**Product**
A large framed solar module that makes direct current from the light on its front face.

**Who needs it**
Builders of solar farms and flat-roof plants. They want few modules per megawatt, laid by two people and plugged together without extra cable.

**Volume**
- 500,000 a year

**Output**
- At least 540 W at 1000 W/m² and 25 °C
- No more than 20 A at peak power, for the inverter's inputs
- With one cell dark: at least half the output remains
- With a shadow along one short edge of every module in a string: at least 40% remains

**Size and mass**
- Frame no larger than 2400 x 1450 mm
- Frame 35 mm deep, for the clamps in use
- No more than 35 kg

**Mounting and loads**
- Two cross rails run behind the module's full width; M8 bolts 1516 mm apart along its long sides
- Snow 5400 Pa on the front, wind suction 2400 Pa, both on this mounting
- Tracker mounting: M6 bolts 514 mm apart
- An M4 earthing point on each side of the frame

**Connection**
- Modules stand with long sides together, up to 50 mm apart, and must plug into each other
- One female and one male connector to IEC 62852. Female: barrel 8.0 x 22.5 mm, step 9.2 x 4.5 mm. Male: mouth 9.7 x 5 mm, bore 8.1 x 23 mm, pin 4 mm
- A lead withstands a pull of 80 N

**Safety and environment**
- 1500 V DC system, class II
- -40 to +85 °C, outdoors, 25 years
- Electrical enclosures and mated connectors to IP68

**Maker**
A solar module assembler with its own metal and plastics shops. One line must release a module about every minute, and no screws are set on that line.

**Design reasoning**

**What the brief asks of the structure**

Snow is the hard case: 5400 Pa on 2.172 x 1.303 m is 15.3 kN. Suction is 6.8 kN, or 1.7 kN a bolt. The 35 mm depth is fixed, so I can't answer snow with a deeper frame. The 35 kg limit matters as much, because glass is most of the mass.

**1. 120 half cells, in two halves side by side electrically**

I use stock silicon half cells of 210 x 105 mm, 0.592 V and 8.73 A each. Six columns fit; seven would need 1516 mm of width. Each half of the module has ten rows. Nine rows would give 540 W with nothing left for scatter. Eleven would need 2384 mm and about 34.5 kg, close to both limits.

The cells make 120 x 0.592 x 8.73 = 620 W. I allow 20 W for copper and joints and rate the module at 600 W, 34.4 V and 17.45 A.

The alternative is 60 full cells in series, at the same current and voltage. It loses twice:
- Half cells carry half the current over half the wire length, with twice as many cells. Wire loss is 2 x 1/4 x 1/2, a quarter of that for full cells.
- Full-cell strings run the whole length, so a shadow along one short edge stops them all. With two halves in parallel, the lit half still gives about 300 W.

**2. Three bypass groups in three small boxes**

A dark cell would otherwise take the reverse voltage of its string. One Schottky diode bridges each third of the module. With one third bypassed, (22.9 - 0.32) V x 17.45 A leaves 394 W.

One central box would need ribbons from taps 426 mm away on each side. Each would lose 0.7 W (17.45² x 2.3 mΩ), and three diodes would heat one box. I put a box at each tap instead. A conducting diode gives off 0.32 x 17.45 = 5.6 W. Its copper terminals have upturned fins that spread this into silicone potting.

On a 75 °C module I estimate that this brings the box plastic to 128 °C, a rise of 53 K. The last hour of the bypass test, at 1.25 times short-circuit current, brings at least 75 + 1.25 x 53 = 141 °C. Polycarbonate softens at 145 °C, only 4 K higher. Boxes, lids and clamps are therefore polyetherimide (PEI), which is flame-retardant by nature and softens at about 210 °C. That leaves at most 210 - 141 = 69 K, at a higher price. The bypass test must prove this margin.

The lead is welded to the diode's terminal, and solar cable is rated for only 120 °C at the conductor. Its temperature there, and that of the diode's junction against its limit of 200 °C, must be worked out before release. If the cable gets too hot, it needs a higher rating or the terminal more copper.

**3. One pane and a film back**

Two 2 mm panes would weigh 28.1 kg and bring the module to about 36 kg, over the limit. One 3.2 mm tempered pane weighs 22.5 kg. Behind it lie two 0.5 mm films of clear cross-linking EPDM, with the cells between them, and a 0.3 mm white polyester backsheet.

Twelve tinned copper wires, 0.3 mm thick, join each pair of cells. End ribbons are 5 x 0.4 mm for 8.7 A; centre ribbons are 8 x 0.4 mm for 17.45 A. Cells and ribbons stay 11 mm from the glass edge, my allowance for 1500 V along a bonded joint.

**4. A hollow rail that grips the pane through silicone**

The rails are 6061-T6 aluminium, 12 mm wide with 1.4 mm walls. They lap the glass by 9 mm and stop 2 mm short of the cells, so they cover none. Silicone 0.6 mm thick separates glass and backsheet from metal.

From 25 to -40 °C the frame shrinks about 2.0 mm more than the glass over its length, 1.0 mm an end. The groove leaves 1.6 mm, filled with silicone that has to give way; cold cycling must prove this.

The long rail's rear flange is 35 mm wide. This puts the centres of the M8 slots 11.5 mm from the inner wall, room for a washer. The short rail needs no bolts and has a 25 mm flange.

**5. Snow needs the cross rails**

Take a long rail alone as a beam under half the pressure, 3.52 kN/m, on bolts 1516 mm apart with 328 mm overhangs. The moment is 3.52 x (1.516²/8 - 0.328²/2) = 0.82 kN·m. On a section modulus of about 1,560 mm³ that is 525 MPa, far beyond the yield of 240.

The pane stiffens the frame, but I don't rely on four bolts alone. The backsheet lies 27 mm in front of the cross rails, and under full snow the pane bows onto them. I estimate that they then take 6 kN directly and leave about 145 MPa in the frame. This has to be tested.

**6. Corners without screws**

Screws are barred on the line, and welding would spoil the anodised finish. A ribbed aluminium key is pressed into both chambers at each mitre. The inner wall is then punched in 0.7 mm behind two ribs on each leg. Ribs and stakes are also meant to break the anodic layer and so connect the four rails; a continuity test must show it.

**7. Leads that reach the neighbour**

At a 50 mm gap, neighbouring boxes are 1353 - 852 = 501 mm apart. The leads and mated connectors span 270 + 38 + 19 + 270 = 597 mm. The leads leave the boxes low and rise to pass nearly 3 mm behind the frame.

The connector housings follow the given mating sizes. An O-ring is squeezed 28% in the mouth: a 1.5 mm cord in a 1.075 mm gap. Two sprung arms on the plug lock in the socket's windows. At the cable, a nut bends claws inward; they press a seal and bite 0.4 mm into the jacket.

**How the pieces are made**

- Rails: extruded, mitred and anodised, then holed from the rear, so that the eight earth holes are bare metal. The section has a single chamber.
- Corner keys: extruded, sawn and tumbled.
- Films and backsheet: cut from the roll 12 mm oversize all round and trimmed along the glass after laminating.
- Cell wires: cut from the spool; those that pass behind a cell are stepped.
- Ribbons: cropped from the reel; the centre ribbons are then bent at an inside radius of one thickness.
- Terminals and the beryllium copper tube contact: progressive dies, then tin.
- Pin contact: cold-headed copper, then tin.
- Boxes, lids and clamps: moulded in polyetherimide, with draft.
- Connector housings: moulded in flame-retardant polycarbonate, with draft. Gland nuts and claw rings are flame-retardant PA6.
- Gland seals: compression-moulded silicone. Grommets: cut from silicone tube.
- Edge seals, box adhesive and potting: silicone, dispensed and cured in place.
- Bought: glass, cells, diodes, 4 mm² solar cable, O-ring.

**Order of assembly**

1. Off the line, solder the diodes to their terminals and weld on the leads. Both faces are still free for the electrodes.
2. Lay these into the boxes, stake the terminals, weld on the cable clamps and fit the connectors.
3. Solder the strings. Lay up glass, front film, strings and ribbons, rear film and backsheet, with the ribbon tails through the slits.
4. Laminate under vacuum at 145 °C, several modules at once to hold the pace, and trim.
5. Put sealant in the grooves and press on the long rails. Close the frame with the short rails, which already hold their keys, and stake the corners.
6. Glue on the boxes, fold and solder the tails, pot, and snap on the lids.

**Check against the brief**

| Target | Verdict |
|---|---|
| 540 W, 20 A | Met by calculation: 600 W, 17.45 A |
| One dark cell, half left | Met by calculation: 394 W, 66% |
| Short edge in shadow, 40% left | Met by calculation: about 50% |
| 2400 x 1450 mm, 35 mm deep | Met: 2172 x 1303 x 35 mm |
| 35 kg | Met: 31.6 kg |
| Snow 5400 Pa | To be tested; holds only with cross rails behind the pane |
| Suction 2400 Pa | To be tested; a long rail alone would see 233 MPa, only 3% below yield, so the frame's stress together with the pane must be worked out first, and the rail thickened if that leaves too little |
| M8 and M6 bolt spacings | Met: 9 x 14 mm slots at 1516 mm, 7 x 10 mm at 514 mm |
| Tracker mounting | Missed: the slots fit, but the loads they bear are not worked out |
| M4 earthing points | Met: two 4.2 mm holes in each rail |
| Reach at a 50 mm gap | Met: 96 mm spare |
| IEC 62852 connectors | Sizes met; mating to be tested |
| 80 N pull | To be tested |
| 1500 V, class II, IP68 | To be tested, the boxes also with a hot diode |
| -40 to +85 °C, 25 years | To be tested by ageing, once the temperatures of the lead and the diode's junction in bypass are worked out |
| 500,000 a year, one a minute | To be tested on the line |
| No screws on the line | Met; gland nuts are tightened off it |

Weak spots, of which I accept the last two:
- I claim no snow or wind rating on the M6 slots. Suction of 2400 Pa would put 344 MPa in a long rail alone (1.56 x 0.829²/2 = 0.54 kN·m), past yield. The loads this mounting bears must be worked out, tested and stated; a stronger rail would add mass.
- Unmated connectors are only finger-safe, not sealed.
- Potted boxes can't be repaired; the whole module is exchanged.

**Not yet fit for trackers**

A proven tracker mounting is not in the model that follows. This holds up only the module's release for trackers.

design.py (build123d, millimetres) builds the pieces and their assembly, and ends with product, the parts list, where each made piece names the folder of its shop programs. Its other words: bodies: what moves as one, the first standing still; joins: how the copies of a body hold; order: each copy with the way it comes from, and how far; show: about six seconds of the product at work; stands: false if it is held, hung or bolted down; mounted: what a wall, door or bench holds; in_place: wound, tied or threaded where it sits; limbs: a latch, tab or flap that bends as part of its piece; carries: the load of its use; yearly: how many are made in a year; spec: the ratings, loads, sizes and flows of such a product. Part 1 of 2:

FILE: design.py
"""Framed 600 W solar module: 120 half cells, three bypass boxes, two leads with PV connectors."""
from math import atan, degrees, pi, radians, tan

from build123d import *


# The module is laid out glass down: x across, y along, z from the frame's front to its back.
LENGTH, WIDTH, DEPTH = 2172, 1303, 35

# Laminate: two halves in parallel, each of 60 half cells in series, rated 34.4 V and 17.45 A
GLASS_INSET, GLASS_T = 3, 3.2
FILM_T, BACKSHEET_T, SEAL_T = 0.5, 0.3, 0.6
PANE_L, PANE_W = LENGTH - 2 * GLASS_INSET, WIDTH - 2 * GLASS_INSET
SLIT_L, SLIT_W, SLIT_R = 8, 11, 1  # for the ribbons' tails
COLUMNS, ROWS, WIRES = 6, 10, 12
CELL_W, CELL_H = 210, 105  # half of a G12 cell
CELL_T = 0.16
COLUMN_GAP, ROW_GAP = 3, 0.8
CENTRE_GAP = 16
COLUMN_PITCH, ROW_PITCH, WIRE_PITCH = CELL_W + COLUMN_GAP, CELL_H + ROW_GAP, CELL_W / WIRES
STRING_L = ROWS * ROW_PITCH - ROW_GAP
BOX_PITCH = 2 * COLUMN_PITCH
WIRE_D, WIRE_BEND_R, WIRE_ANGLE = 0.3, 0.35, 60
WIRE_ON_CELL, WIRE_ON_RIBBON = 103, 6.2  # from the middle of the gap
WIRE_RISE = CELL_T + WIRE_D
RIBBON_T = 0.4
END_RIBBON_L, END_RIBBON_W, END_RIBBON_GAP = 410, 5, 1.8  # 11 from the laminate's edge for 1500 V
CENTRE_RIBBON_W, TAIL_GAP = 8, 6

# Frame; "in" is measured from a rail's outer face, "end" from the corner
RAIL_W, LONG_FLANGE, SHORT_FLANGE = 12, 35, 25
RAIL_WALL, LIP_T, FLANGE_T, RAIL_R = 1.4, 2.8, 2.4, 0.4
MOUNT_IN = 23.5
MOUNT_SLOTS = [(1516, 14, 9), (514, 10, 7)]  # spacing, length, width: for M8 and M6 bolts
EARTH_D, EARTH_END, EARTH_EDGE = 4.2, 178, 7.5  # for an M4 earthing screw
DRAIN_L, DRAIN_W, DRAIN_IN, DRAIN_END = 8, 3.5, 5, 64
NOTCH_IN, NOTCH_END = 7.5, 20
NOTCH_R, NOTCH_DEPTH = 1.6, 3.2
KEY_LEG, KEY_PLAY, KEY_TIGHT, KEY_LEAD = 40, 0.15, 0.09, 1.5
KEY_RIBS, RIB_START, RIB_PITCH, RIB_H, RIB_LAND = 5, 15, 4, 0.8, 0.3
STAKED_RIBS, STAKE_H = (2, 4), 8

# Levels through the module
GLASS_Z = LIP_T + SEAL_T
CELL_Z = GLASS_Z + GLASS_T + FILM_T
RIBBON_Z = CELL_Z - CELL_T / 2
BACK_Z = CELL_Z + FILM_T + BACKSHEET_T
SHELF_Z = BACK_Z + SEAL_T
CHAMBER_Z = SHELF_Z + RAIL_WALL
CHAMBER_W, CHAMBER_H = RAIL_W - 2 * RAIL_WALL, DEPTH - FLANGE_T - CHAMBER_Z
KEY_H, KEY_CREST = CHAMBER_H - 2 * KEY_PLAY, CHAMBER_W + KEY_TIGHT

# Junction boxes: the origin lies on the base over a slit, +x toward the lead
BOX_L, BOX_R, BOX_X = 58, 3, -8
BOX_W = 23  # the middle box is as wide as the others, for its diode's heat
NOSE_END, NOSE_R = 36, 5
BOX_H, BOX_WALL, WALL, FLOOR_R, DRAFT, CORE_DRAFT = 17.5, 1.7, 1.5, 0.5, 1, 0.55
PLAY, SLIP, SNAP_PLAY = 0.1, 0.2, 0.3  # a side of close and of moulded fits, and behind a catch
BOND_T, DAM_L, DAM_W = 1, 15, 13
SKIRT_H, SKIRT_T, CATCH_Z, CATCH_L, CATCH_H, CATCH_OUT = 6.5, 1.2, 13, 8, 2, 0.75
TAIL_SLOT_W, TAIL_SLOT_L, TAIL_END, POTTING_H = 2, 10, 8.5, 17
POCKET_X, POCKET_L, RIB_W, CLAMP_RIB_XS, CLAMP_BITE, ENTRY_W = 28, 10, 1, (31, 33.5), 0.4, 10
GROMMET_D, GROMMET_X, GROMMET_L, GROMMET_SQUEEZE = 8, 19, 11, 0.2
TERMINAL_T, TERMINAL_Z, TERMINAL_Y, TERMINAL_GAP, FIN_Z = 0.8, 3.5, 7.8, 1.2, 14.5
LEAD_PAD_X, LEAD_PAD_Y, TAIL_PAD_X, NECK_X, NECK_Y, DIODE_PAD_X = 15.5, -7.4, 4.2, -10, 5.2, -34.3
POST_XS, POST_Y, POST_D, POST_HOLE_D, HEAD_D, HEAD_H = (12, -13.2, -31.8), 4.75, 2, 2.3, 3.4, 0.9
DIODE_X, LAND_W, SPLIT_Y = -22.5, 12.4, 3.9  # the terminals part between the diode's body and its feet
DIODE_W, DIODE_L, DIODE_H, DIODE_OVERALL, DIODE_TAB = 10.2, 9.15, 4.5, 15.3, 1.3  # TO-263AB
LEG_W, LEG_T, LEG_PITCH, LEG_Z, LEG_FOOT = 0.8, 0.45, 5.08, 2.6, 2.8  # TO-263AB
CATHODE_OUTER, CATHODE_INNER = 1, -1  # the side of y on which the diode's tab lies
BOX_Z, BOX_END = BACK_Z + BOND_T, BOX_X + BOX_L / 2
TERMINAL_TOP = TERMINAL_Z + TERMINAL_T
TAIL_X = (TAIL_GAP + RIBBON_T) / 2
POSTS = [(x, y) for x in POST_XS for y in (-POST_Y, POST_Y)]

# Leads: they rise from the box to pass behind the frame
CABLE_D, RISE_XS, RISE_R, CONNECTOR_X, CONNECTOR_Z = 6, (55, 185), 100, 270, 32
CORE_D, CORE_FLAT, CORE_X, JACKET_X, SEAL_BORE = 2.6, 0.3, 9.5, 16, 5.8
CABLE_Z = TERMINAL_TOP + CORE_D / 2 - CORE_FLAT

# PV connectors, 4 mm, IEC 62852: z runs from the back of the body toward the mate
BODY_D, SLEEVE_D, PLUG_L, SOCKET_L = 18.8, 12, 19, 38
BARREL_D, BARREL_L, STEP_D, STEP_L = 8, 22.5, 9.2, 4.5  # PV female
MOUTH_D, MOUTH_L, BORE_D, BORE_L, PIN_D = 9.7, 5, 8.1, 23, 4  # PV male
ORING_BORE, ORING_CORD, GROOVE_D, GROOVE_W = 7.5, 1.5, 7.55, 2
ARM_X, ARM_T, ARM_TIP_X, ARM_W, ARM_L = 6.3, 1.9, 7.25, 6, 15.5
LATCH_L, LATCH_OUT, LATCH_HOOK, LATCH_SWING = 12, 0.8, 15, 4.5
WING_W, CHEEK_X, COLLAR_T, WAIST_D, GUARD_D = 9, 7.3, 2, 10.6, 17.5
THREAD_D, THREAD_PITCH, THREAD_L, CUP_D, CUP_Z, SEAT_D, SEAT_Z, THROAT_D = 15, 1.5, 10, 11.2, -5, 8, -1, 6.6
NUT_L, NUT_GAP, NUT_R = 20, 1, 5.5
FLUTES, FLUTE_D, FLUTE_DEPTH, NUT_BAND = 12, 2.4, 0.5, 6
CONE_MOUTH_D, CONE_D, CONE_Z, CONE_L = 11, 8.2, -15.5, 3.5
CLAWS, CLAW_SLIT, CLAW_L, CLAW_T, CLAW_TIP_Z, CLAW_TRAVEL = 8, 1, 9, 0.9, -18, 0.8
TOOTH_D, TOOTH_L, GLAND_SEAL_D, LEAD_IN = 6.8, 1.5, 8.8, 0.8
CRIMP_Z, CRIMP_L, SHANK_Z = 1, 5, 9
CRIMP_W, CRIMP_H, CRIMP_R, INDENT_W, INDENT_H = 2.6, 1.6, 0.6, 0.8, 0.6  # presses the 4 mm2 of strands into 3.4
PIN_END, PIN_TIP_D, PIN_NOSE_L, PIN_BORE, PIN_GROOVE_D, PIN_GROOVE_Z, PIN_GROOVE_L = 25.5, 2.6, 1.5, 2.9, 3.25, 12, 1.9
COLLET_D, COLLET_Z, COLLET_SLIT = 6.3, 8, 1
TUBE_W, TUBE_FLAT, TUBE_RECESS, CONTACT_T, SEAM, CONTACT_SLIT, CRIMP_WING_Y = 4.5, 2, 5, 0.4, 0.2, 0.35, 1.3
FINGER_Z, BARB_Z, BARB_Y, BARB_L, BARB_W, BARB_H = 29.5, 21.5, 0.35, 6.5, 1.1, 0.45
GUIDE_D, CHANNEL_D, CHANNEL_W = 4.2, 5.7, 2.1
TUBE_END, TUBE_R, CONTACT_R = PLUG_L + BARREL_L - TUBE_RECESS, (TUBE_W - TUBE_FLAT) / 2, 2 * CONTACT_T
WINDOW_Y = BARB_Y - BARB_W / 2 - CONTACT_SLIT
# Middle lines as (rise from the tube's wall, z); the fingers' waist is 3.55 across, and each presses the pin with 4 N
FINGER = [(0, FINGER_Z), (0, FINGER_Z + 0.6), (0.3, TUBE_END - 2.3), (-0.13, TUBE_END - 0.9), (0.2, TUBE_END)]
BARB = [(0, BARB_Z + BARB_L), (0, BARB_Z + BARB_L - 0.6), (BARB_H, BARB_Z)]

GROMMET_SEAT = Location((GROMMET_X, 0, CABLE_Z), (0, 90, 0))
ON_FLOOR = (Align.CENTER, Align.CENTER, Align.MIN)


def make_glass():
    with BuildPart() as glass:
        Box(PANE_W, PANE_L, GLASS_T, align=ON_FLOOR)
    return glass.part


def film(thickness, slit):
    with BuildPart() as sheet:
        with BuildSketch():
            Rectangle(PANE_W, PANE_L)
            if slit:
                with GridLocations(BOX_PITCH, 0, 3, 1):
                    RectangleRounded(SLIT_L, SLIT_W, SLIT_R, mode=Mode.SUBTRACT)
        extrude(amount=thickness)
    return sheet.part


def make_front_encapsulant():
    return film(FILM_T, slit=False)


def make_rear_encapsulant():
    return film(FILM_T, slit=True)


def make_backsheet():
    return film(BACKSHEET_T, slit=True)


def make_half_cell():
    with BuildPart() as cell:
        Box(CELL_W, CELL_H, CELL_T)
    return cell.part


def stepped_wire(front_leg):
    """Lies on a front face toward -y and steps through the gap to the back of the next cell."""
    z = WIRE_RISE / 2
    y = z / tan(radians(WIRE_ANGLE))
    with BuildPart() as wire:
        with BuildLine(Plane.YZ):
            FilletPolyline((-front_leg, -z), (-y, -z), (y, z), (WIRE_ON_CELL, z), radius=WIRE_BEND_R)
        with BuildSketch(Plane.XZ.offset(front_leg)), Locations((0, -z)):
            Circle(WIRE_D / 2)
        sweep()
    return wire.part


def make_link_wire():
    return stepped_wire(WIRE_ON_CELL)


def make_plus_wire():
    return stepped_wire(WIRE_ON_RIBBON)


def make_minus_wire():
    with BuildPart() as wire:
        with BuildSketch(Plane.XZ.offset(WIRE_ON_CELL)), Locations((0, -WIRE_RISE / 2)):
            Circle(WIRE_D / 2)
        extrude(amount=-WIRE_ON_CELL - WIRE_ON_RIBBON)
    return wire.part


def make_end_ribbon():
    with BuildPart() as ribbon:
        Box(END_RIBBON_L, END_RIBBON_W, RIBBON_T, align=ON_FLOOR)
    return ribbon.part


def folded_strip(middle, thickness, width, radius=None):
    """Strip along a middle line in (x, z); the inside radius is one thickness unless given."""
    with BuildPart() as strip:
        with BuildSketch(Plane.XZ):
            with BuildLine():
                FilletPolyline(*middle, radius=(radius or thickness) + thickness / 2)
            trace(line_width=thickness)
        extrude(amount=width / 2, both=True)
    return strip.part


def tail(folded):
    """It stands upright while the box goes on, and is then folded flat on its terminal and soldered from above."""
    z = BOX_Z + TERMINAL_TOP + RIBBON_T / 2 - RIBBON_Z
    end = [(TAIL_END, z), (TAIL_X, z)] if folded else [(TAIL_X, z + TAIL_END - TAIL_X - RIBBON_T / 2)]
    return [*end, (TAIL_X, RIBBON_T / 2)]


def make_lead_ribbon(folded=True):
    return folded_strip([*tail(folded), (END_RIBBON_L / 2, RIBBON_T / 2)], RIBBON_T, CENTRE_RIBBON_W)


def make_link_ribbon(folded=True):
    return folded_strip([*tail(folded), *[(BOX_PITCH - x, z) for x, z in reversed(tail(folded))]], RIBBON_T, CENTRE_RIBBON_W)


def rail_section(flange):
    """Glazing groove, key chamber and rear flange."""
    with BuildSketch() as section:
        Rectangle(RAIL_W, DEPTH, align=Align.MIN)
        with Locations((0, DEPTH - FLANGE_T)):
            Rectangle(flange, FLANGE_T, align=Align.MIN)
        with Locations((RAIL_WALL, LIP_T)):
            Rectangle(RAIL_W, SHELF_Z - LIP_T, align=Align.MIN, mode=Mode.SUBTRACT)
        with Locations((RAIL_WALL, CHAMBER_Z)):
            Rectangle(CHAMBER_W, CHAMBER_H, align=Align.MIN, mode=Mode.SUBTRACT)
        fillet(section.vertices(), RAIL_R)
    return section.sketch


def mitres(length):
    return [Plane((side * length / 2, 0, 0), z_dir=(-side, -1, 0)) for side in (-1, 1)]


def rail(length, flange, staked):
    with BuildPart() as bar:
        with BuildSketch(Plane.YZ):
            add(rail_section(flange))
        extrude(amount=length / 2, both=True)
        for mitre in mitres(length):
            split(bisect_by=mitre)
        with BuildSketch(Plane.XY.offset(DEPTH)):
            with Locations((0, DRAIN_IN)), GridLocations(length - 2 * DRAIN_END, 0, 2, 1):
                SlotOverall(DRAIN_L, DRAIN_W)
            with Locations((0, flange - EARTH_EDGE)), GridLocations(length - 2 * EARTH_END, 0, 2, 1):
                Circle(EARTH_D / 2)
        extrude(amount=-FLANGE_T, mode=Mode.SUBTRACT)
        if staked:  # the inner wall is punched in behind the keys' ribs
            for y, mode in ((RAIL_WALL, Mode.ADD), (2 * RAIL_WALL, Mode.SUBTRACT)):
                with BuildSketch(Plane.XY.offset(CHAMBER_Z + CHAMBER_H / 2)):
                    with Locations(*[(RAIL_WALL + RIB_START + rib * RIB_PITCH - length / 2, y + KEY_CREST) for rib in STAKED_RIBS]):
                        Polygon((RIB_H + RIB_LAND - RIB_PITCH, 0), (0, -RIB_H), (RIB_H, 0), align=None)
                    mirror(about=Plane.YZ)
                extrude(amount=STAKE_H / 2, both=True, mode=mode)
    return bar.part


def make_short_rail(staked=True):
    return rail(WIDTH, SHORT_FLANGE, staked)


def make_long_rail(staked=True):
    with BuildPart() as bar:
        add(rail(LENGTH, LONG_FLANGE, staked))
        with BuildSketch(Plane.XY.offset(DEPTH)):
            for spacing, length, width in MOUNT_SLOTS:
                with Locations((0, MOUNT_IN)), GridLocations(spacing, 0, 2, 1):
                    SlotOverall(length, width)
            with Locations((0, NOTCH_IN)), GridLocations(LENGTH, 0, 2, 1):  # three-cornered drains at the mitres
                RectangleRounded(2 * NOTCH_END, NOTCH_END, NOTCH_R, align=(Align.CENTER, Align.MIN))
        extrude(amount=-NOTCH_DEPTH, mode=Mode.SUBTRACT)
    return bar.part


def make_corner_key():
    root = KEY_CREST - RIB_H
    leg = [(KEY_LEAD, 0), (KEY_LEG - 2 * KEY_LEAD, 0), (KEY_LEG, KEY_LEAD), (KEY_LEG, root)]
    for rib in reversed(range(KEY_RIBS)):
        back = RIB_START + rib * RIB_PITCH
        leg += [(back + RIB_PITCH, root), (back + RIB_H + RIB_LAND, KEY_CREST), (back + RIB_H, KEY_CREST)]
    leg += [(RIB_START, root)]
    with BuildPart() as key:
        with BuildSketch():
            Polygon(*leg, (root, root), *[(y, x) for x, y in reversed(leg)], align=None)
        extrude(amount=KEY_H)
    return key.part


def edge_seal(length):
    """Silicone that fills a rail's groove round the laminate's edge."""
    with BuildPart() as bead:
        with BuildSketch(Plane.YZ):
            with Locations((RAIL_WALL, LIP_T)):
                Rectangle(RAIL_W - RAIL_WALL, SHELF_Z - LIP_T, align=Align.MIN)
            fillet(vertices().group_by(Axis.X)[0], RAIL_R)
            with Locations((GLASS_INSET, GLASS_Z)):
                Rectangle(RAIL_W, BACK_Z - GLASS_Z, align=Align.MIN, mode=Mode.SUBTRACT)
        extrude(amount=length / 2, both=True)
        for mitre in mitres(length):
            split(bisect_by=mitre)
    return bead.part


def make_long_seal():
    return edge_seal(LENGTH)


def make_short_seal():
    return edge_seal(WIDTH)


def drafted(height, angle=DRAFT):
    return height * tan(radians(angle))


def box_outline(z, grow=0):
    """The box's outline at a height, grown all round."""
    grow -= drafted(z)
    with BuildSketch(Plane.XY.offset(z)) as outline, Locations((BOX_X, 0)):
        RectangleRounded(BOX_L + 2 * grow, BOX_W + 2 * grow, BOX_R + grow)
    return outline.sketch


def footprint(inset=0):
    with BuildSketch() as outline:
        add(box_outline(0, -inset))
        RectangleRounded(NOSE_END - inset, BOX_W - 2 * inset, NOSE_R - inset, align=(Align.MIN, Align.CENTER))
    return outline.sketch


def box(staked):
    with BuildPart() as body:
        extrude(box_outline(0), BOX_H, taper=DRAFT)
        with BuildSketch():  # nose, with a saddle for the lead
            RectangleRounded(NOSE_END, BOX_W, NOSE_R, align=(Align.MIN, Align.CENTER))
        extrude(amount=CABLE_Z, taper=DRAFT)
        extrude(box_outline(WALL, -BOX_WALL), BOX_H, taper=-DRAFT, mode=Mode.SUBTRACT)
        fillet(body.edges().filter_by_position(Axis.Z, WALL - PLAY, WALL + PLAY), FLOOR_R)
        with BuildSketch(Plane.XY.offset(CABLE_Z)), Locations((POCKET_X, 0)), GridLocations(0, (BOX_W + GROMMET_D) / 2, 1, 2):
            RectangleRounded(POCKET_L, (BOX_W - GROMMET_D) / 2 - 2 * WALL, 1)
        extrude(amount=WALL - CABLE_Z, taper=DRAFT, mode=Mode.SUBTRACT)
        with BuildSketch():  # a rim round the adhesive's channel, and a dam that keeps it off the tails
            add(footprint())
            add(footprint(WALL), mode=Mode.SUBTRACT)
            Rectangle(DAM_L, DAM_W)
        extrude(amount=-BOND_T)
        with GridLocations(2 * TAIL_X, 0, 2, 1):
            Box(TAIL_SLOT_W, TAIL_SLOT_L, 2 * WALL, mode=Mode.SUBTRACT)
        with BuildSketch(Plane.YZ.offset(BOX_X)):  # catches for the lid
            y = BOX_W / 2 - drafted(CATCH_Z + CATCH_H)
            Polygon((y, CATCH_Z), (y + CATCH_OUT, CATCH_Z), (y + CATCH_OUT, CATCH_Z + 0.5), (y - PLAY, CATCH_Z + CATCH_H), align=None)
            mirror(about=Plane.YZ)
        extrude(amount=CATCH_L / 2, both=True)
        head = HEAD_D if staked else POST_D
        for z, diameter, height in ((WALL, HEAD_D, TERMINAL_Z - WALL), (TERMINAL_Z, POST_D, TERMINAL_T),
                                    (TERMINAL_TOP, head, HEAD_H * (HEAD_D / head) ** 2)):  # seats, posts and their heads
            with Locations(*POSTS), Locations((0, 0, z)):
                Cone(diameter / 2, diameter / 2 - drafted(height, CORE_DRAFT), height, align=ON_FLOOR)
    return body.part


def cable_way():
    """Between box and clamp: the grommet's seat, then two ribs that bite the jacket all round."""
    seat_end, bitten = GROMMET_X + GROMMET_L, CABLE_D - 2 * CLAMP_BITE
    ribs = [point for x in CLAMP_RIB_XS for point in ((CABLE_D, x), (bitten, x), (bitten, x + RIB_W), (CABLE_D, x + RIB_W))]
    return Location((0, 0, CABLE_Z), (0, 90, 0)) * turned(
        (0, JACKET_X), (GROMMET_D, JACKET_X), (GROMMET_D, seat_end), (CABLE_D, seat_end), *ribs, (CABLE_D, NOSE_END), (0, NOSE_END))


def entry_notch():
    """Through the end wall, open upward: the lead comes in already welded to its terminal."""
    with BuildPart() as notch:
        with BuildSketch(Plane.XY.offset(CABLE_Z)), Locations((BOX_END, 0)):
            Rectangle(3 * BOX_WALL, ENTRY_W)
        extrude(amount=BOX_H - CABLE_Z, taper=-DRAFT)
    return notch.part


def make_lead_box(staked=True):
    with BuildPart() as body:
        add(box(staked))
        add([cable_way(), entry_notch()], mode=Mode.SUBTRACT)
    return body.part


def make_middle_box(staked=True):
    saddle = split(cable_way(), Plane.YZ.offset(BOX_END))  # it takes no lead: the end wall stays shut
    with BuildPart() as body:
        add(box(staked))
        add(saddle, mode=Mode.SUBTRACT)
    return body.part


def make_box_adhesive():
    """Silicone under a box, closed all round the slit."""
    with BuildPart() as bed:
        with BuildSketch():
            add(footprint(WALL))
            Rectangle(DAM_L, DAM_W, mode=Mode.SUBTRACT)
        extrude(amount=-BOND_T)
    return bed.part


def make_box_lid():
    rim = BOX_H - SKIRT_H
    with BuildPart() as cap:
        extrude(box_outline(rim, SLIP + SKIRT_T), SKIRT_H + WALL, taper=DRAFT)
        fillet(cap.edges().group_by(Axis.Z)[-1], SKIRT_T)
        extrude(box_outline(rim, SLIP), SKIRT_H, taper=DRAFT, mode=Mode.SUBTRACT)
        with Locations((BOX_X, 0, CATCH_Z - SNAP_PLAY)):
            Box(CATCH_L + 1, 2 * BOX_W, CATCH_H + 2 * SNAP_PLAY, align=ON_FLOOR, mode=Mode.SUBTRACT)
    return cap.part


def make_cable_clamp():
    # Drawn as welded, without the ridges that melt into the seam
    end_wall = Plane((BOX_END, 0, 0), z_dir=(1, 0, drafted(1)))
    shutter = split(split(entry_notch(), end_wall, Keep.BOTTOM), end_wall.offset(-WALL))  # closes the notch
    with BuildPart() as clamp:
        with BuildSketch(Plane.YZ), Locations((0, CABLE_Z)):
            Circle(GROMMET_D / 2 + WALL)
            Rectangle(BOX_W, 2 * WALL)
        extrude(amount=NOSE_END)
        with BuildSketch(Plane.XY.offset(CABLE_Z)):
            RectangleRounded(NOSE_END - PLAY, BOX_W - 2 * PLAY, NOSE_R, align=(Align.MIN, Align.CENTER))
        extrude(amount=CABLE_D, taper=DRAFT, mode=Mode.INTERSECT)
        split(bisect_by=end_wall)
        add(shutter)
        add(cable_way(), mode=Mode.SUBTRACT)
        with Locations((POCKET_X, 0, CABLE_Z)), GridLocations(0, GROMMET_D + 2 * (WALL + SLIP) + SKIRT_T, 1, 2):
            Box(POCKET_L - 2, SKIRT_T, 2 * WALL)  # tongues that locate it for welding
    return clamp.part


def make_grommet():
    """Drawn free: the clamp squeezes its wall by a quarter."""
    with BuildPart() as sleeve:
        Cylinder(GROMMET_D / 2 + GROMMET_SQUEEZE, GROMMET_L, align=ON_FLOOR)
        Hole(SEAL_BORE / 2)
    return sleeve.part


def terminal_plan(side, cathode):
    """The outer terminal (side 1) reaches past both tails; the cathode's has a land for the diode's whole tab."""
    gap = side * TERMINAL_GAP / 2
    land, step = LAND_W / 2 - cathode * gap, gap - cathode * SPLIT_Y
    end = [(TAIL_PAD_X, LEAD_PAD_Y), (LEAD_PAD_X, LEAD_PAD_Y), (LEAD_PAD_X, TERMINAL_Y)] if side > 0 else [(-TAIL_PAD_X, -TERMINAL_Y)]
    plan = [(DIODE_PAD_X, side * TERMINAL_Y), (DIODE_PAD_X, gap),
            (DIODE_X - land, gap), (DIODE_X - land, step), (DIODE_X + land, step), (DIODE_X + land, gap),
            (NECK_X - gap, gap), (NECK_X - gap, NECK_Y + gap), (side * TAIL_PAD_X, NECK_Y + gap), *end]
    return plan[::side]


def terminal(side, cathode):
    """A plate whose edge is folded up into a fin, which spreads the diode's heat along the box."""
    y, z = side * (TERMINAL_Y + 1.5 * TERMINAL_T), TERMINAL_Z + TERMINAL_T / 2
    fold_l, fin_foot = (LEAD_PAD_X if side > 0 else -TAIL_PAD_X) - DIODE_PAD_X, TERMINAL_Z + 3 * TERMINAL_T
    fold = folded_strip([(y, FIN_Z), (y, z), (side * (TERMINAL_Y - 1), z)], TERMINAL_T, fold_l)
    with BuildPart() as plate:
        with BuildSketch(Plane.XY.offset(TERMINAL_Z)):
            Polygon(*terminal_plan(side, cathode), align=None)
            with Locations(*POSTS):
                Circle(POST_HOLE_D / 2, mode=Mode.SUBTRACT)
        extrude(amount=TERMINAL_T)
        with Locations((DIODE_PAD_X + fold_l / 2, 0)):
            add(fold, rotation=(0, 0, 90))
        with Locations((DIODE_PAD_X, y, fin_foot)):
            Box(LEAD_PAD_X - DIODE_PAD_X, TERMINAL_T, FIN_Z - fin_foot, align=(Align.MIN, Align.CENTER, Align.MIN))
    return plate.part


def make_outer_terminal():
    return terminal(1, CATHODE_OUTER)


def make_inner_terminal():
    return terminal(-1, CATHODE_OUTER)


def make_minus_outer_terminal():
    return terminal(1, CATHODE_INNER)


def make_minus_inner_terminal():
    return terminal(-1, CATHODE_INNER)


def diode_seat(cathode):
    return Pos(DIODE_X, 0, TERMINAL_TOP) * Rot(Z=90 - 90 * cathode)


def make_bypass_diode():
    """Its tab, the cathode, lies toward +y; both legs are the anode."""
    body_end, toe = DIODE_OVERALL / 2 - DIODE_TAB - DIODE_L, -DIODE_OVERALL / 2
    leg = folded_strip([(body_end, LEG_Z), (toe + LEG_FOOT, LEG_Z), (toe + LEG_FOOT, LEG_T / 2), (toe, LEG_T / 2)], LEG_T, LEG_W)
    with BuildPart() as diode:
        with Locations((0, body_end)):
            Box(DIODE_W, DIODE_L, DIODE_H, align=(Align.CENTER, Align.MIN, Align.MIN))
            Box(DIODE_W, DIODE_L + DIODE_TAB, DIODE_TAB, align=(Align.CENTER, Align.MIN, Align.MIN))
        with GridLocations(LEG_PITCH, 0, 2, 1):
            add(leg, rotation=(0, 0, 90))
    return diode.part


def lead(start, end, diameter, bore=0):
    with BuildPart() as cable:
        with BuildLine(Plane.XZ):
            FilletPolyline((start, CABLE_Z), (RISE_XS[0], CABLE_Z), (RISE_XS[1], CONNECTOR_Z), (end, CONNECTOR_Z), radius=RISE_R)
        with BuildSketch(Plane.YZ.offset(start)), Locations((0, CABLE_Z)):
            Circle(diameter / 2)
            if bore:
                Circle(bore / 2, mode=Mode.SUBTRACT)
        sweep()
    return cable.part


def strands():
    """The core's section inside a crimp."""
    with BuildSketch() as section:
        RectangleRounded(CRIMP_W, CRIMP_H, CRIMP_R)
        with Locations((0, CRIMP_H / 2)):
            Rectangle(INDENT_W, 2 * INDENT_H, mode=Mode.SUBTRACT)
    return section.sketch


def make_cable_core():
    crimp_x = CONNECTOR_X + CRIMP_Z - SLIP
    with BuildPart() as core:
        add(lead(CORE_X, crimp_x, CORE_D))
        Box(2 * JACKET_X, CORE_D, TERMINAL_TOP, align=ON_FLOOR, mode=Mode.SUBTRACT)  # flattened by the weld
        with BuildSketch(Plane.YZ.offset(crimp_x)), Locations((0, CONNECTOR_Z)):
            add(strands())
        extrude(amount=CRIMP_L + SLIP)
    return core.part


def make_cable_jacket():
    return lead(JACKET_X, CONNECTOR_X, CABLE_D, CORE_D)


def potting(cathode, *around):
    """Heat-conducting silicone, 0.8 W/mK."""
    ribbons = [Pos(Z=RIBBON_Z - BOX_Z) * Rot(Z=turn) * make_lead_ribbon() for turn in (0, 180)]
    inside = [diode_seat(cathode) * make_bypass_diode(), terminal(1, cathode), terminal(-1, cathode), *ribbons, *around]
    with BuildPart() as fill:
        extrude(box_outline(0, -BOX_WALL / 2), POTTING_H)
        Box(DAM_L - WALL, DAM_W - WALL, 2 * BOND_T)
        for piece in inside:
            add(piece, mode=Mode.SUBTRACT)
    return fill.solids().sort_by(SortBy.VOLUME)[-1]


def lead_box_potting(cathode):
    return potting(cathode, GROMMET_SEAT * make_grommet(), make_lead_box(), make_cable_clamp(), make_cable_jacket(), make_cable_core())


def make_minus_box_potting():
    return lead_box_potting(CATHODE_INNER)


def make_plus_box_potting():
    return lead_box_potting(CATHODE_OUTER)


def make_middle_box_potting():
    return potting(CATHODE_OUTER, make_middle_box())


def turned(*profile):
    """A body of revolution about z, from (diameter, z)."""
    with BuildPart() as body:
        with BuildSketch(Plane.XZ):
            Polygon(*[(diameter / 2, z) for diameter, z in profile], align=None)
        revolve(axis=Axis.Z)
    return body.part


def connector_body(length, pocket_end):
    """Gland thread, collar and sleeve, between two cored wings."""
    with BuildPart() as body:
        Cylinder(BODY_D / 2, length, align=ON_FLOOR)
        Box(BODY_D, WING_W, length, align=ON_FLOOR, mode=Mode.INTERSECT)
        with BuildSketch(Plane.XZ.offset(WING_W / 2)), Locations((0, (COLLAR_T + pocket_end) / 2)):
            Rectangle(2 * CHEEK_X, pocket_end - COLLAR_T)
        pocket = extrude(amount=(WALL - WING_W) / 2, taper=DRAFT, mode=Mode.SUBTRACT)
        mirror(pocket, Plane.XZ, mode=Mode.SUBTRACT)
        add(turned((0, -THREAD_L), (THREAD_D, -THREAD_L), (THREAD_D, 0), (BODY_D, PLAY), (BODY_D, COLLAR_T - PLAY),
                   (WAIST_D, COLLAR_T + 0.5), (WAIST_D, pocket_end - 3), (SLEEVE_D, pocket_end - 1), (SLEEVE_D, length), (0, length)))
    return body.part


def gland_bore():
    """A cup on whose floor the claw ring stands, the seal's tapered seat, and a funnel for the contact."""
    return [(0, -THREAD_L), (CUP_D + SLIP, -THREAD_L), (CUP_D, CUP_Z), (GLAND_SEAL_D, CUP_Z), (SEAT_D, SEAT_Z),
            (THROAT_D, SEAT_Z), (THROAT_D - SLIP, 0), (PIN_D + 2 * SLIP, CRIMP_Z)]


def cross(diameter, width, start, end):
    """Two crossed slots in a round bore, opening toward +z."""
    with BuildPart() as slots:
        for turn in (0, 90):
            with BuildSketch(Plane.XY.offset(start)):
                Rectangle(2 * diameter, width, rotation=turn)
            extrude(amount=end - start, taper=-CORE_DRAFT)
        with Locations((0, 0, start)):
            Cone(diameter / 2, diameter / 2 + drafted(end - start, CORE_DRAFT), end - start, align=ON_FLOOR, mode=Mode.INTERSECT)
    return slots.part


def barrel_mouth():
    """Four ribs keep a finger out, guide the pin and stop the contact; its barbs catch at the foot of the channels between them."""
    tip = PLUG_L + BARREL_L
    with BuildPart() as mouth:
        add(cross(CHANNEL_D, CHANNEL_W, BARB_Z - SNAP_PLAY, tip))
        add(turned((0, FINGER_Z), (GUIDE_D, FINGER_Z), (GUIDE_D + 2 * drafted(tip - FINGER_Z, CORE_DRAFT), tip), (0, tip)))
    return mouth.part


def make_plug_housing():
    tip, groove = PLUG_L + BARREL_L, PLUG_L + (STEP_L - GROOVE_W) / 2
    outer = ARM_X + ARM_T
    with BuildPart() as plug:
        add(connector_body(PLUG_L, PLUG_L - COLLAR_T))
        for side in (-1, 1):  # draft on the shoulder
            split(bisect_by=Plane((0, 0, PLUG_L), z_dir=(0, side * drafted(1, CORE_DRAFT), -1)))
        add(turned((0, PLUG_L - 1), (STEP_D, PLUG_L - 1), (STEP_D, groove), (GROOVE_D, groove), (GROOVE_D, groove + GROOVE_W),
                   (STEP_D, groove + GROOVE_W), (STEP_D, PLUG_L + STEP_L), (BARREL_D, PLUG_L + STEP_L), (BARREL_D, tip), (0, tip)))
        chamfer(plug.edges().sort_by(Axis.Z)[-1], 0.3)
        with BuildSketch(Plane.XZ):  # latch arms, hooked back so that a pull draws them tighter
            with Locations((0, PLUG_L)):
                Polygon((ARM_X, -1), (outer, -1), (outer, LATCH_L), (outer + LATCH_OUT, LATCH_L - drafted(LATCH_OUT, LATCH_HOOK)),
                        (outer + LATCH_OUT, LATCH_L + 1), (outer, ARM_L), (ARM_TIP_X, ARM_L), (ARM_X, 0), align=None)
            mirror(about=Plane.YZ)
        extrude(amount=ARM_W / 2, both=True)
        with BuildSketch(Plane.XY.offset(FINGER_Z)):  # passage for the contact
            RectangleRounded(TUBE_W + PLAY, TUBE_W + PLAY, TUBE_R + PLAY / 2)
        extrude(amount=-FINGER_Z, taper=-CORE_DRAFT, mode=Mode.SUBTRACT)
        add([turned(*gland_bore(), (0, CRIMP_Z)), barrel_mouth()], mode=Mode.SUBTRACT)
    return plug.part


def arm_passages():
    with BuildPart() as passages:
        with BuildSketch(Plane.XY.offset(SOCKET_L - ARM_L)), PolarLocations(SLEEVE_D / 2, 2):
            Rectangle(ARM_X + ARM_T + PLAY - SLEEVE_D / 2, ARM_W + 2 * SLIP, align=(Align.MIN, Align.CENTER))
        extrude(amount=ARM_L, taper=-CORE_DRAFT)
    return passages.part


def pin_bore():
    """It narrows to the hooks of a collet, which snap into the pin's groove."""
    return [*gland_bore(), (PIN_D + PLAY, PIN_GROOVE_Z), (PIN_GROOVE_D + PLAY, PIN_GROOVE_Z + PIN_GROOVE_L - LEAD_IN)]


def make_socket_housing():
    window, catch = SOCKET_L - ARM_L - 2, SOCKET_L - LATCH_L + SNAP_PLAY
    floor, mouth, hooks = SOCKET_L - BORE_L, SOCKET_L - MOUTH_L, PIN_GROOVE_Z + PIN_GROOVE_L - PLAY
    with BuildPart() as socket:
        add(connector_body(SOCKET_L, window - WALL))
        with BuildSketch(Plane.XY.offset(SOCKET_L)):
            RectangleRounded(BODY_D, WING_W, WALL)
        extrude(amount=-ARM_L)
        # A round guard, on which the arms of a plug that is turned wrongly stop before the contacts meet
        add(turned((0, SOCKET_L - COLLAR_T), (GUARD_D, SOCKET_L - WALL), (GUARD_D, SOCKET_L), (0, SOCKET_L)))
        with BuildSketch(Plane.XZ):  # windows in which the plug's arms catch
            hook = [(x, catch + drafted(x - ARM_X - ARM_T, LATCH_HOOK)) for x in (BODY_D, SLEEVE_D / 2)]
            Polygon((SLEEVE_D / 2, window), (BODY_D, window), *hook, align=None)
            mirror(about=Plane.YZ)
        extrude(amount=WING_W, both=True, taper=-CORE_DRAFT, mode=Mode.SUBTRACT)
        add(arm_passages(), mode=Mode.SUBTRACT)
        add(turned(*pin_bore(), (PIN_GROOVE_D + PLAY, hooks), (COLLET_D - 2 * drafted(hooks - COLLET_Z, CORE_DRAFT), hooks),
                   (COLLET_D, COLLET_Z), (BORE_D - 2 * drafted(floor - COLLET_Z, CORE_DRAFT), COLLET_Z), (BORE_D, floor), (BORE_D + SLIP, mouth),
                   (MOUTH_D, mouth), (MOUTH_D, SOCKET_L - 0.6), (MOUTH_D + 0.6, SOCKET_L), (0, SOCKET_L)), mode=Mode.SUBTRACT)
        add(cross((COLLET_D + BORE_D) / 2, COLLET_SLIT, COLLET_Z, floor), mode=Mode.SUBTRACT)
    return socket.part


def crimp(wall, outside, inside):
    """A barrel pressed shut on the strands, which runs out into the section of the contact's shank."""
    with BuildPart() as barrel:
        for grow, shank, mode in ((wall, outside, Mode.ADD), (0, inside, Mode.SUBTRACT)):
            with BuildSketch(Plane.XY.offset(CRIMP_Z + CRIMP_L)):
                RectangleRounded(CRIMP_W + 2 * grow, CRIMP_H + 2 * grow, CRIMP_R + grow)
            with BuildSketch(Plane.XY.offset(SHANK_Z)):
                add(shank)
            loft(ruled=True, mode=mode)
        with BuildSketch(Plane.XY.offset(CRIMP_Z)):
            RectangleRounded(CRIMP_W + 2 * wall, CRIMP_H + 2 * wall, CRIMP_R + wall)
            add(strands(), mode=Mode.SUBTRACT)
            with Locations((0, CRIMP_H / 2 + wall)):
                RegularPolygon(wall, 4, mode=Mode.SUBTRACT)
        extrude(amount=CRIMP_L)
    return barrel.part


def make_pin_contact(crimped=True):
    """A solid pin with a seamless crimp barrel."""
    groove_end = PIN_GROOVE_Z + PIN_GROOVE_L
    outside, inside = Circle(PIN_D / 2), Circle(PIN_BORE / 2)
    with BuildPart() as pin:
        add(turned((0, SHANK_Z), (PIN_D, SHANK_Z), (PIN_D, PIN_GROOVE_Z), (PIN_GROOVE_D, PIN_GROOVE_Z), (PIN_GROOVE_D, groove_end),
                   (PIN_D, groove_end), (PIN_D, PIN_END - PIN_NOSE_L), (PIN_TIP_D, PIN_END), (0, PIN_END)))
        if crimped:
            add(crimp((PIN_D - PIN_BORE) / 2, outside, inside))
        else:
            add(turned((PIN_BORE, CRIMP_Z), (PIN_D, CRIMP_Z), (PIN_D, SHANK_Z), (PIN_BORE, SHANK_Z)))
    return pin.part


def make_tube_contact(crimped=True):
    """A folded tube with sprung fingers and two barbs on its flats; its crimp wings are rolled into the strands."""
    outside = RectangleRounded(TUBE_W, TUBE_W, TUBE_R)
    inside = RectangleRounded(TUBE_W - 2 * CONTACT_T, TUBE_W - 2 * CONTACT_T, TUBE_R - CONTACT_T)
    finger, barb = folded_strip(FINGER, CONTACT_T, TUBE_FLAT, CONTACT_R), folded_strip(BARB, CONTACT_T, BARB_W, CONTACT_R)
    upper = (Align.CENTER, Align.MIN, Align.MIN)
    with BuildPart() as tube:
        start = SHANK_Z if crimped else CRIMP_Z
        with BuildSketch(Plane.XY.offset(start)):
            add(outside)
            add(inside, mode=Mode.SUBTRACT)
        extrude(amount=FINGER_Z - start)
        if crimped:
            add(crimp(CONTACT_T, outside, inside))
        else:
            Box(TUBE_W, TUBE_W, SHANK_Z, align=upper, mode=Mode.SUBTRACT)
            with Locations((0, 0, CRIMP_Z)), GridLocations(TUBE_W - CONTACT_T, 0, 2, 1):
                Box(CONTACT_T, CRIMP_WING_Y, CRIMP_L, align=upper)
        with Locations((0, 0, CRIMP_Z + CRIMP_L)):
            Box(2 * TUBE_W, TUBE_W, SHANK_Z - CRIMP_Z - CRIMP_L, align=upper, mode=Mode.SUBTRACT)
        with Locations((0, WINDOW_Y, BARB_Z - CONTACT_SLIT)), GridLocations(TUBE_W + TUBE_FLAT, 0, 2, 1):
            Box(TUBE_W, TUBE_W, BARB_L + CONTACT_SLIT, align=upper, mode=Mode.SUBTRACT)
        with Locations((0, BARB_Y)), PolarLocations((TUBE_W - CONTACT_T) / 2, 2):
            add(barb)
        with PolarLocations((TUBE_W - CONTACT_T) / 2, 4):
            add(finger)
        with Locations((0, 0, SHANK_Z)):
            Box(SEAM, TUBE_W, TUBE_END, align=upper, mode=Mode.SUBTRACT)
    return tube.part


def make_gland_nut():
    back, thread_end = -NUT_GAP - NUT_L, -THREAD_L - THREAD_PITCH
    with BuildPart() as nut:
        with Locations((0, 0, back)):
            Cone(BODY_D / 2 - drafted(NUT_L), BODY_D / 2, NUT_L, align=ON_FLOOR)
        fillet(nut.edges().sort_by(Axis.Z)[0], NUT_R)
        with Locations((0, 0, back)), PolarLocations((BODY_D + FLUTE_D) / 2 - FLUTE_DEPTH, FLUTES, 180 / FLUTES):
            Cone(FLUTE_D / 2 + drafted(NUT_L), FLUTE_D / 2, NUT_L - NUT_BAND, align=ON_FLOOR, mode=Mode.SUBTRACT)
        add(turned((0, -NUT_GAP), (THREAD_D, -NUT_GAP), (THREAD_D, thread_end), (CONE_MOUTH_D, CONE_Z), (CONE_D, CONE_Z - CONE_L),
                   (THROAT_D, CONE_Z - CONE_L), (THROAT_D + LEAD_IN, back), (0, back)), mode=Mode.SUBTRACT)
    return nut.part


def claw_bore(travel):
    """From the teeth to the rim, with the claws' tips bent in by travel."""
    teeth, heel = TOOTH_D - 2 * travel, CLAW_TIP_Z + TOOTH_L
    return [(teeth, CLAW_TIP_Z + LEAD_IN), (teeth, heel), (GLAND_SEAL_D - 2 * travel * (1 - TOOTH_L / CLAW_L), heel),
            (GLAND_SEAL_D + 2 * PLAY, CLAW_TIP_Z + CLAW_L), (GLAND_SEAL_D + 3 * PLAY, CUP_Z)]


def make_claw_ring(travel=CLAW_TRAVEL):
    """Moulded open. The nut's cone bends the claws in: they squeeze the seal, and their teeth bite 0.4 into the jacket."""
    bore = claw_bore(travel)
    slit = CLAW_SLIT + 2 * drafted(CLAW_L) - 2 * pi * travel / CLAWS
    with BuildPart() as ring:
        add(turned(*bore, *[(inside + 2 * CLAW_T, z) for inside, z in reversed(bore[-2:])],
                   (GLAND_SEAL_D + 2 * (CLAW_T - travel), CLAW_TIP_Z), (TOOTH_D + LEAD_IN - 2 * travel, CLAW_TIP_Z)))
        with BuildSketch(Plane.XY.offset(CLAW_TIP_Z)), PolarLocations(CONE_D / 2, CLAWS, 180 / CLAWS):
            Rectangle(CONE_D / 2, slit)
        extrude(amount=CLAW_L, taper=degrees(atan((slit - CLAW_SLIT) / 2 / CLAW_L)), mode=Mode.SUBTRACT)
    return ring.part


def make_gland_seal():
    """Drawn free. The claws press its back on the cable, and their teeth drive its front into the housing's seat."""
    back, front = CLAW_TIP_Z + TOOTH_L, SEAT_Z - 0.5
    return turned((SEAL_BORE, front), (SEAT_D, front), (GLAND_SEAL_D, front - LEAD_IN), (GLAND_SEAL_D, CLAW_TIP_Z + CLAW_L),
                  (SEAT_D, back), (THROAT_D, back), (SEAL_BORE, back + LEAD_IN))


def make_o_ring():
    with BuildPart() as ring:
        Torus((ORING_BORE + ORING_CORD) / 2, ORING_CORD / 2)
    return ring.part

# Places. A string's y runs from its plus to its minus end; neighbours lie opposite ways.
UPRIGHT = Pos(0, 0, LENGTH / 2) * Rot(X=-90)
HALVES = [UPRIGHT, UPRIGHT * Rot(Z=180)]
STRINGS = [(side, column) for side in (-1, 1) for column in range(COLUMNS)]
STRING_AT = [UPRIGHT * Pos((column - (COLUMNS - 1) / 2) * COLUMN_PITCH, side * (CENTRE_GAP + STRING_L) / 2, CELL_Z)
             * Rot(Z=180 * (column + (side < 0))) for side, column in STRINGS]
CELL_AT = [string * Pos(0, (row - (ROWS - 1) / 2) * ROW_PITCH) for row in range(ROWS) for string in STRING_AT]
WIRE_AT = [[string * Pos((wire - (WIRES - 1) / 2) * WIRE_PITCH, (gap - ROWS / 2) * ROW_PITCH)
            for string in STRING_AT for wire in range(WIRES)] for gap in range(ROWS + 1)]
END_RIBBON_Y = CENTRE_GAP / 2 + STRING_L + END_RIBBON_GAP + END_RIBBON_W / 2
END_RIBBON_AT = [UPRIGHT * Pos(loop * BOX_PITCH, side * END_RIBBON_Y, RIBBON_Z) for side in (-1, 1) for loop in (-1, 0, 1)]
LONG_AT = [half * Pos(WIDTH / 2, 0) * Rot(Z=90) for half in HALVES]
SHORT_AT = [half * Pos(0, -LENGTH / 2) for half in HALVES]
KEY_AT = [at * Pos(side * (WIDTH / 2 - RAIL_WALL), RAIL_WALL, CHAMBER_Z + KEY_PLAY) * Rot(Z=turn)
          for at in SHORT_AT for side, turn in ((-1, 0), (1, 90))]
BOX_AT = [half * Pos(BOX_PITCH, 0, BOX_Z) for half in HALVES]  # minus on the right, plus on the left
MIDDLE_AT = HALVES[1] * Pos(Z=BOX_Z)
CATHODES = [CATHODE_INNER, CATHODE_OUTER, CATHODE_OUTER]  # each toward plus
DIODE_AT = [at * diode_seat(cathode) for at, cathode in zip((*BOX_AT, MIDDLE_AT), CATHODES)]
SOCKET_AT, PLUG_AT = CONNECTOR_AT = [at * Pos(CONNECTOR_X, 0, CONNECTOR_Z) * Plane.YZ.location for at in BOX_AT]

if __name__ == "__main__":
    half_cell, link_wire, plus_wire, minus_wire = make_half_cell(), make_link_wire(), make_plus_wire(), make_minus_wire()
    assembly = Compound(children=[
        UPRIGHT * Pos(Z=GLASS_Z) * make_glass(),  # Glass-1
        UPRIGHT * Pos(Z=CELL_Z - FILM_T) * make_front_encapsulant(),  # Front encapsulant-1
        *[at * half_cell for at in CELL_AT],  # Half cell
        *[at * plus_wire for at in WIRE_AT[0]],  # Plus wire
        *[at * link_wire for gap in WIRE_AT[1:-1] for at in gap],  # Link wire
        *[at * minus_wire for at in WIRE_AT[-1]],  # Minus wire
        *[at * make_end_ribbon() for at in END_RIBBON_AT],  # End ribbon
        *[half * Pos(BOX_PITCH, 0, RIBBON_Z) * make_lead_ribbon() for half in HALVES],  # Lead ribbon
        *[half * Pos(Z=RIBBON_Z) * make_link_ribbon() for half in HALVES],  # Link ribbon
        UPRIGHT * Pos(Z=CELL_Z) * make_rear_encapsulant(),  # Rear encapsulant-1
        UPRIGHT * Pos(Z=CELL_Z + FILM_T) * make_backsheet(),  # Backsheet-1
        *[at * make_long_rail() for at in LONG_AT],  # Long rail
        *[at * make_short_rail() for at in SHORT_AT],  # Short rail
        *[at * make_corner_key() for at in KEY_AT],  # Corner key
        *[at * make_long_seal() for at in LONG_AT],  # Long seal
        *[at * make_short_seal() for at in SHORT_AT],  # Short seal
        *[at * make_lead_box() for at in BOX_AT],  # Lead box
        MIDDLE_AT * make_middle_box(),  # Middle box-1
        *[at * make_box_adhesive() for at in (*BOX_AT, MIDDLE_AT)],  # Box adhesive
        BOX_AT[0] * make_minus_outer_terminal(),  # Minus outer terminal-1
        BOX_AT[0] * make_minus_inner_terminal(),  # Minus inner terminal-1
        *[at * make_outer_terminal() for at in (BOX_AT[1], MIDDLE_AT)],  # Outer terminal
        *[at * make_inner_terminal() for at in (BOX_AT[1], MIDDLE_AT)],  # Inner terminal
        *[at * make_bypass_diode() for at in DIODE_AT],  # Bypass diode
        BOX_AT[0] * make_minus_box_potting(),  # Minus box potting-1
        BOX_AT[1] * make_plus_box_potting(),  # Plus box potting-1
        MIDDLE_AT * make_middle_box_potting(),  # Middle box potting-1
        *[at * make_box_lid() for at in (*BOX_AT, MIDDLE_AT)],  # Box lid
        *[at * make_cable_clamp() for at in BOX_AT],  # Cable clamp
        *[at * GROMMET_SEAT * make_grommet() for at in BOX_AT],  # Grommet
        *[at * make_cable_core() for at in BOX_AT],  # Cable core
        *[at * make_cable_jacket() for at in BOX_AT],  # Cable jacket
        SOCKET_AT * make_socket_housing(),  # Socket housing-1
        SOCKET_AT * make_pin_contact(),  # Pin contact-1
        PLUG_AT * make_plug_housing(),  # Plug housing-1
        PLUG_AT * make_tube_contact(),  # Tube contact-1
        PLUG_AT * Pos(Z=PLUG_L + STEP_L / 2) * make_o_ring(),  # O-ring-1
        *[at * make_gland_seal() for at in CONNECTOR_AT],  # Gland seal
        *[at * make_claw_ring() for at in CONNECTOR_AT],  # Claw ring
        *[at * make_gland_nut() for at in CONNECTOR_AT],  # Gland nut
    ])

BACK, LEFT, RIGHT, UP, DOWN = [0, 1, 0], [-1, 0, 0], [1, 0, 0], [0, 0, 1], [0, 0, -1]
BOXES = [("Lead box-1", "Lead ribbon-1", "Link ribbon-1"), ("Lead box-2", "Lead ribbon-2", "Link ribbon-2"),
         ("Middle box-1", "Link ribbon-2", "Link ribbon-1")]  # with the ribbons on its outer and its inner terminal
TERMINALS = [["Minus outer terminal-1", "Minus inner terminal-1"], *[[f"Outer terminal-{n}", f"Inner terminal-{n}"] for n in (1, 2)]]
POTTINGS = ["Minus box potting", "Plus box potting", "Middle box potting"]
LEADS = [(1, "Socket housing-1", "Pin contact-1", RIGHT, LEFT), (2, "Plug housing-1", "Tube contact-1", LEFT, RIGHT)]
LATCHES = {"upper latch": 1, "lower latch": -1}
CABLE = f"solar cable H1Z2Z2-K 4 mm2 1500 V DC, {CABLE_D} +-0.15 outside"


def made(material, finish, *names, **more):
    return {name: {"folder": name.lower().replace(" ", "_"), "material": material, "finish": finish, **more} for name in names}


def gland_thread(male, start, end):
    return [{"male": male, "d": THREAD_D, "pitch": THREAD_PITCH, "from": [0, 0, start], "to": [0, 0, end]}]


def copies(name, count, batch=0):
    return [f"{name}-{batch * count + n + 1}" for n in range(count)]


def put(names, way=BACK, travel=30):
    return {"put": [names] if isinstance(names, str) else names, "from": way, "travel": travel}


def string_joins(n, side, column):
    """Ribbon, ten cells and ribbon in series, from plus to minus; twelve wires share the string's 8.7 A."""
    centre = ["Lead ribbon-2", "Link ribbon-2", "Link ribbon-1", "Lead ribbon-1"][(column + 1) // 2]
    end = f"End ribbon-{column // 2 + (1 if side < 0 else 4)}"
    plus, minus = (end, centre) if column % 2 else (centre, end)
    chain = [plus, *[f"Half cell-{row * len(STRINGS) + n + 1}" for row in range(ROWS)], minus]
    links = [copies("Link wire", WIRES, gap * len(STRINGS) + n) for gap in range(ROWS - 1)]
    wires = [copies("Plus wire", WIRES, n), *links, copies("Minus wire", WIRES, n)]
    return [[wire, on, "solder"] for gap, row in enumerate(wires) for wire in row for on in chain[gap:gap + 2]]


def box_joins(n, body, *ribbons):
    """The adhesive is laid on the backsheet, and glues down the box that is pressed into it as far as its rim."""
    joins = [[f"Box adhesive-{n}", "Backsheet-1", "glue"], [body, "Backsheet-1", "glue"],
             [f"{POTTINGS[n - 1]}-1", body, "glue"], [f"Box lid-{n}", body, "snap"]]
    for plate, ribbon in zip(TERMINALS[n - 1], ribbons):
        joins += [[body, plate, "stake"], [ribbon, plate, "solder"], [f"Bypass diode-{n}", plate, "solder"]]
    return joins


def lead_joins(n, housing, metal):
    """The core is pressure-welded to its terminal, the clamp welded by ultrasound."""
    return [[f"Cable core-{n}", TERMINALS[n - 1][0], "weld"], [f"Cable clamp-{n}", f"Lead box-{n}", "weld"],
            [metal, f"Cable core-{n}", "crimp"], [metal, housing, "snap"]]


def matrix_steps():
    # The strings are soldered one by one, and meet the ribbons when they lie on the front film
    cells, wires = len(STRINGS), len(STRINGS) * WIRES
    steps = [{"put": copies("Minus wire", wires)}]
    for row in reversed(range(ROWS)):
        steps += [put(copies("Half cell", cells, row)), put(copies("Link wire", wires, row - 1) if row else copies("Plus wire", wires))]
    return [*steps, put(copies("End ribbon", 6) + copies("Lead ribbon", 2) + copies("Link ribbon", 2))]


def diode_group(n, *then):
    """Soldering and welding are done before the terminals meet the box's plastic, with both faces free for the electrodes."""
    return {"group": f"diode {n}", "steps": [{"put": TERMINALS[n - 1]}, put(f"Bypass diode-{n}"), *then]}


def box_steps(n, body):
    return [{"put": [body]}, put(f"@diode {n}")]


def lead_groups(n, housing, metal, outward, inward):
    # The nut is only started at first, and tightened once the lead is in
    ring = [put("O-ring-1", outward)] if housing == "Plug housing-1" else []
    return [{"group": f"connector {n}", "steps": [
                {"put": [housing]}, *ring, *[put(f"{name}-{n}", inward) for name in ("Gland seal", "Claw ring", "Gland nut")]]},
            {"group": f"lead {n}", "steps": [{"put": [f"Cable core-{n}", f"Cable jacket-{n}"]}, put(f"Grommet-{n}", inward)]},
            diode_group(n, put(f"@lead {n}")),
            {"group": f"box {n}", "steps": [
                *box_steps(n, f"Lead box-{n}"), put(f"Cable clamp-{n}"), put(metal, outward), put(f"@connector {n}", outward, 65)]}]


product = {
    "name": "Half-cell solar module 600 W",
    "yearly": 500000,
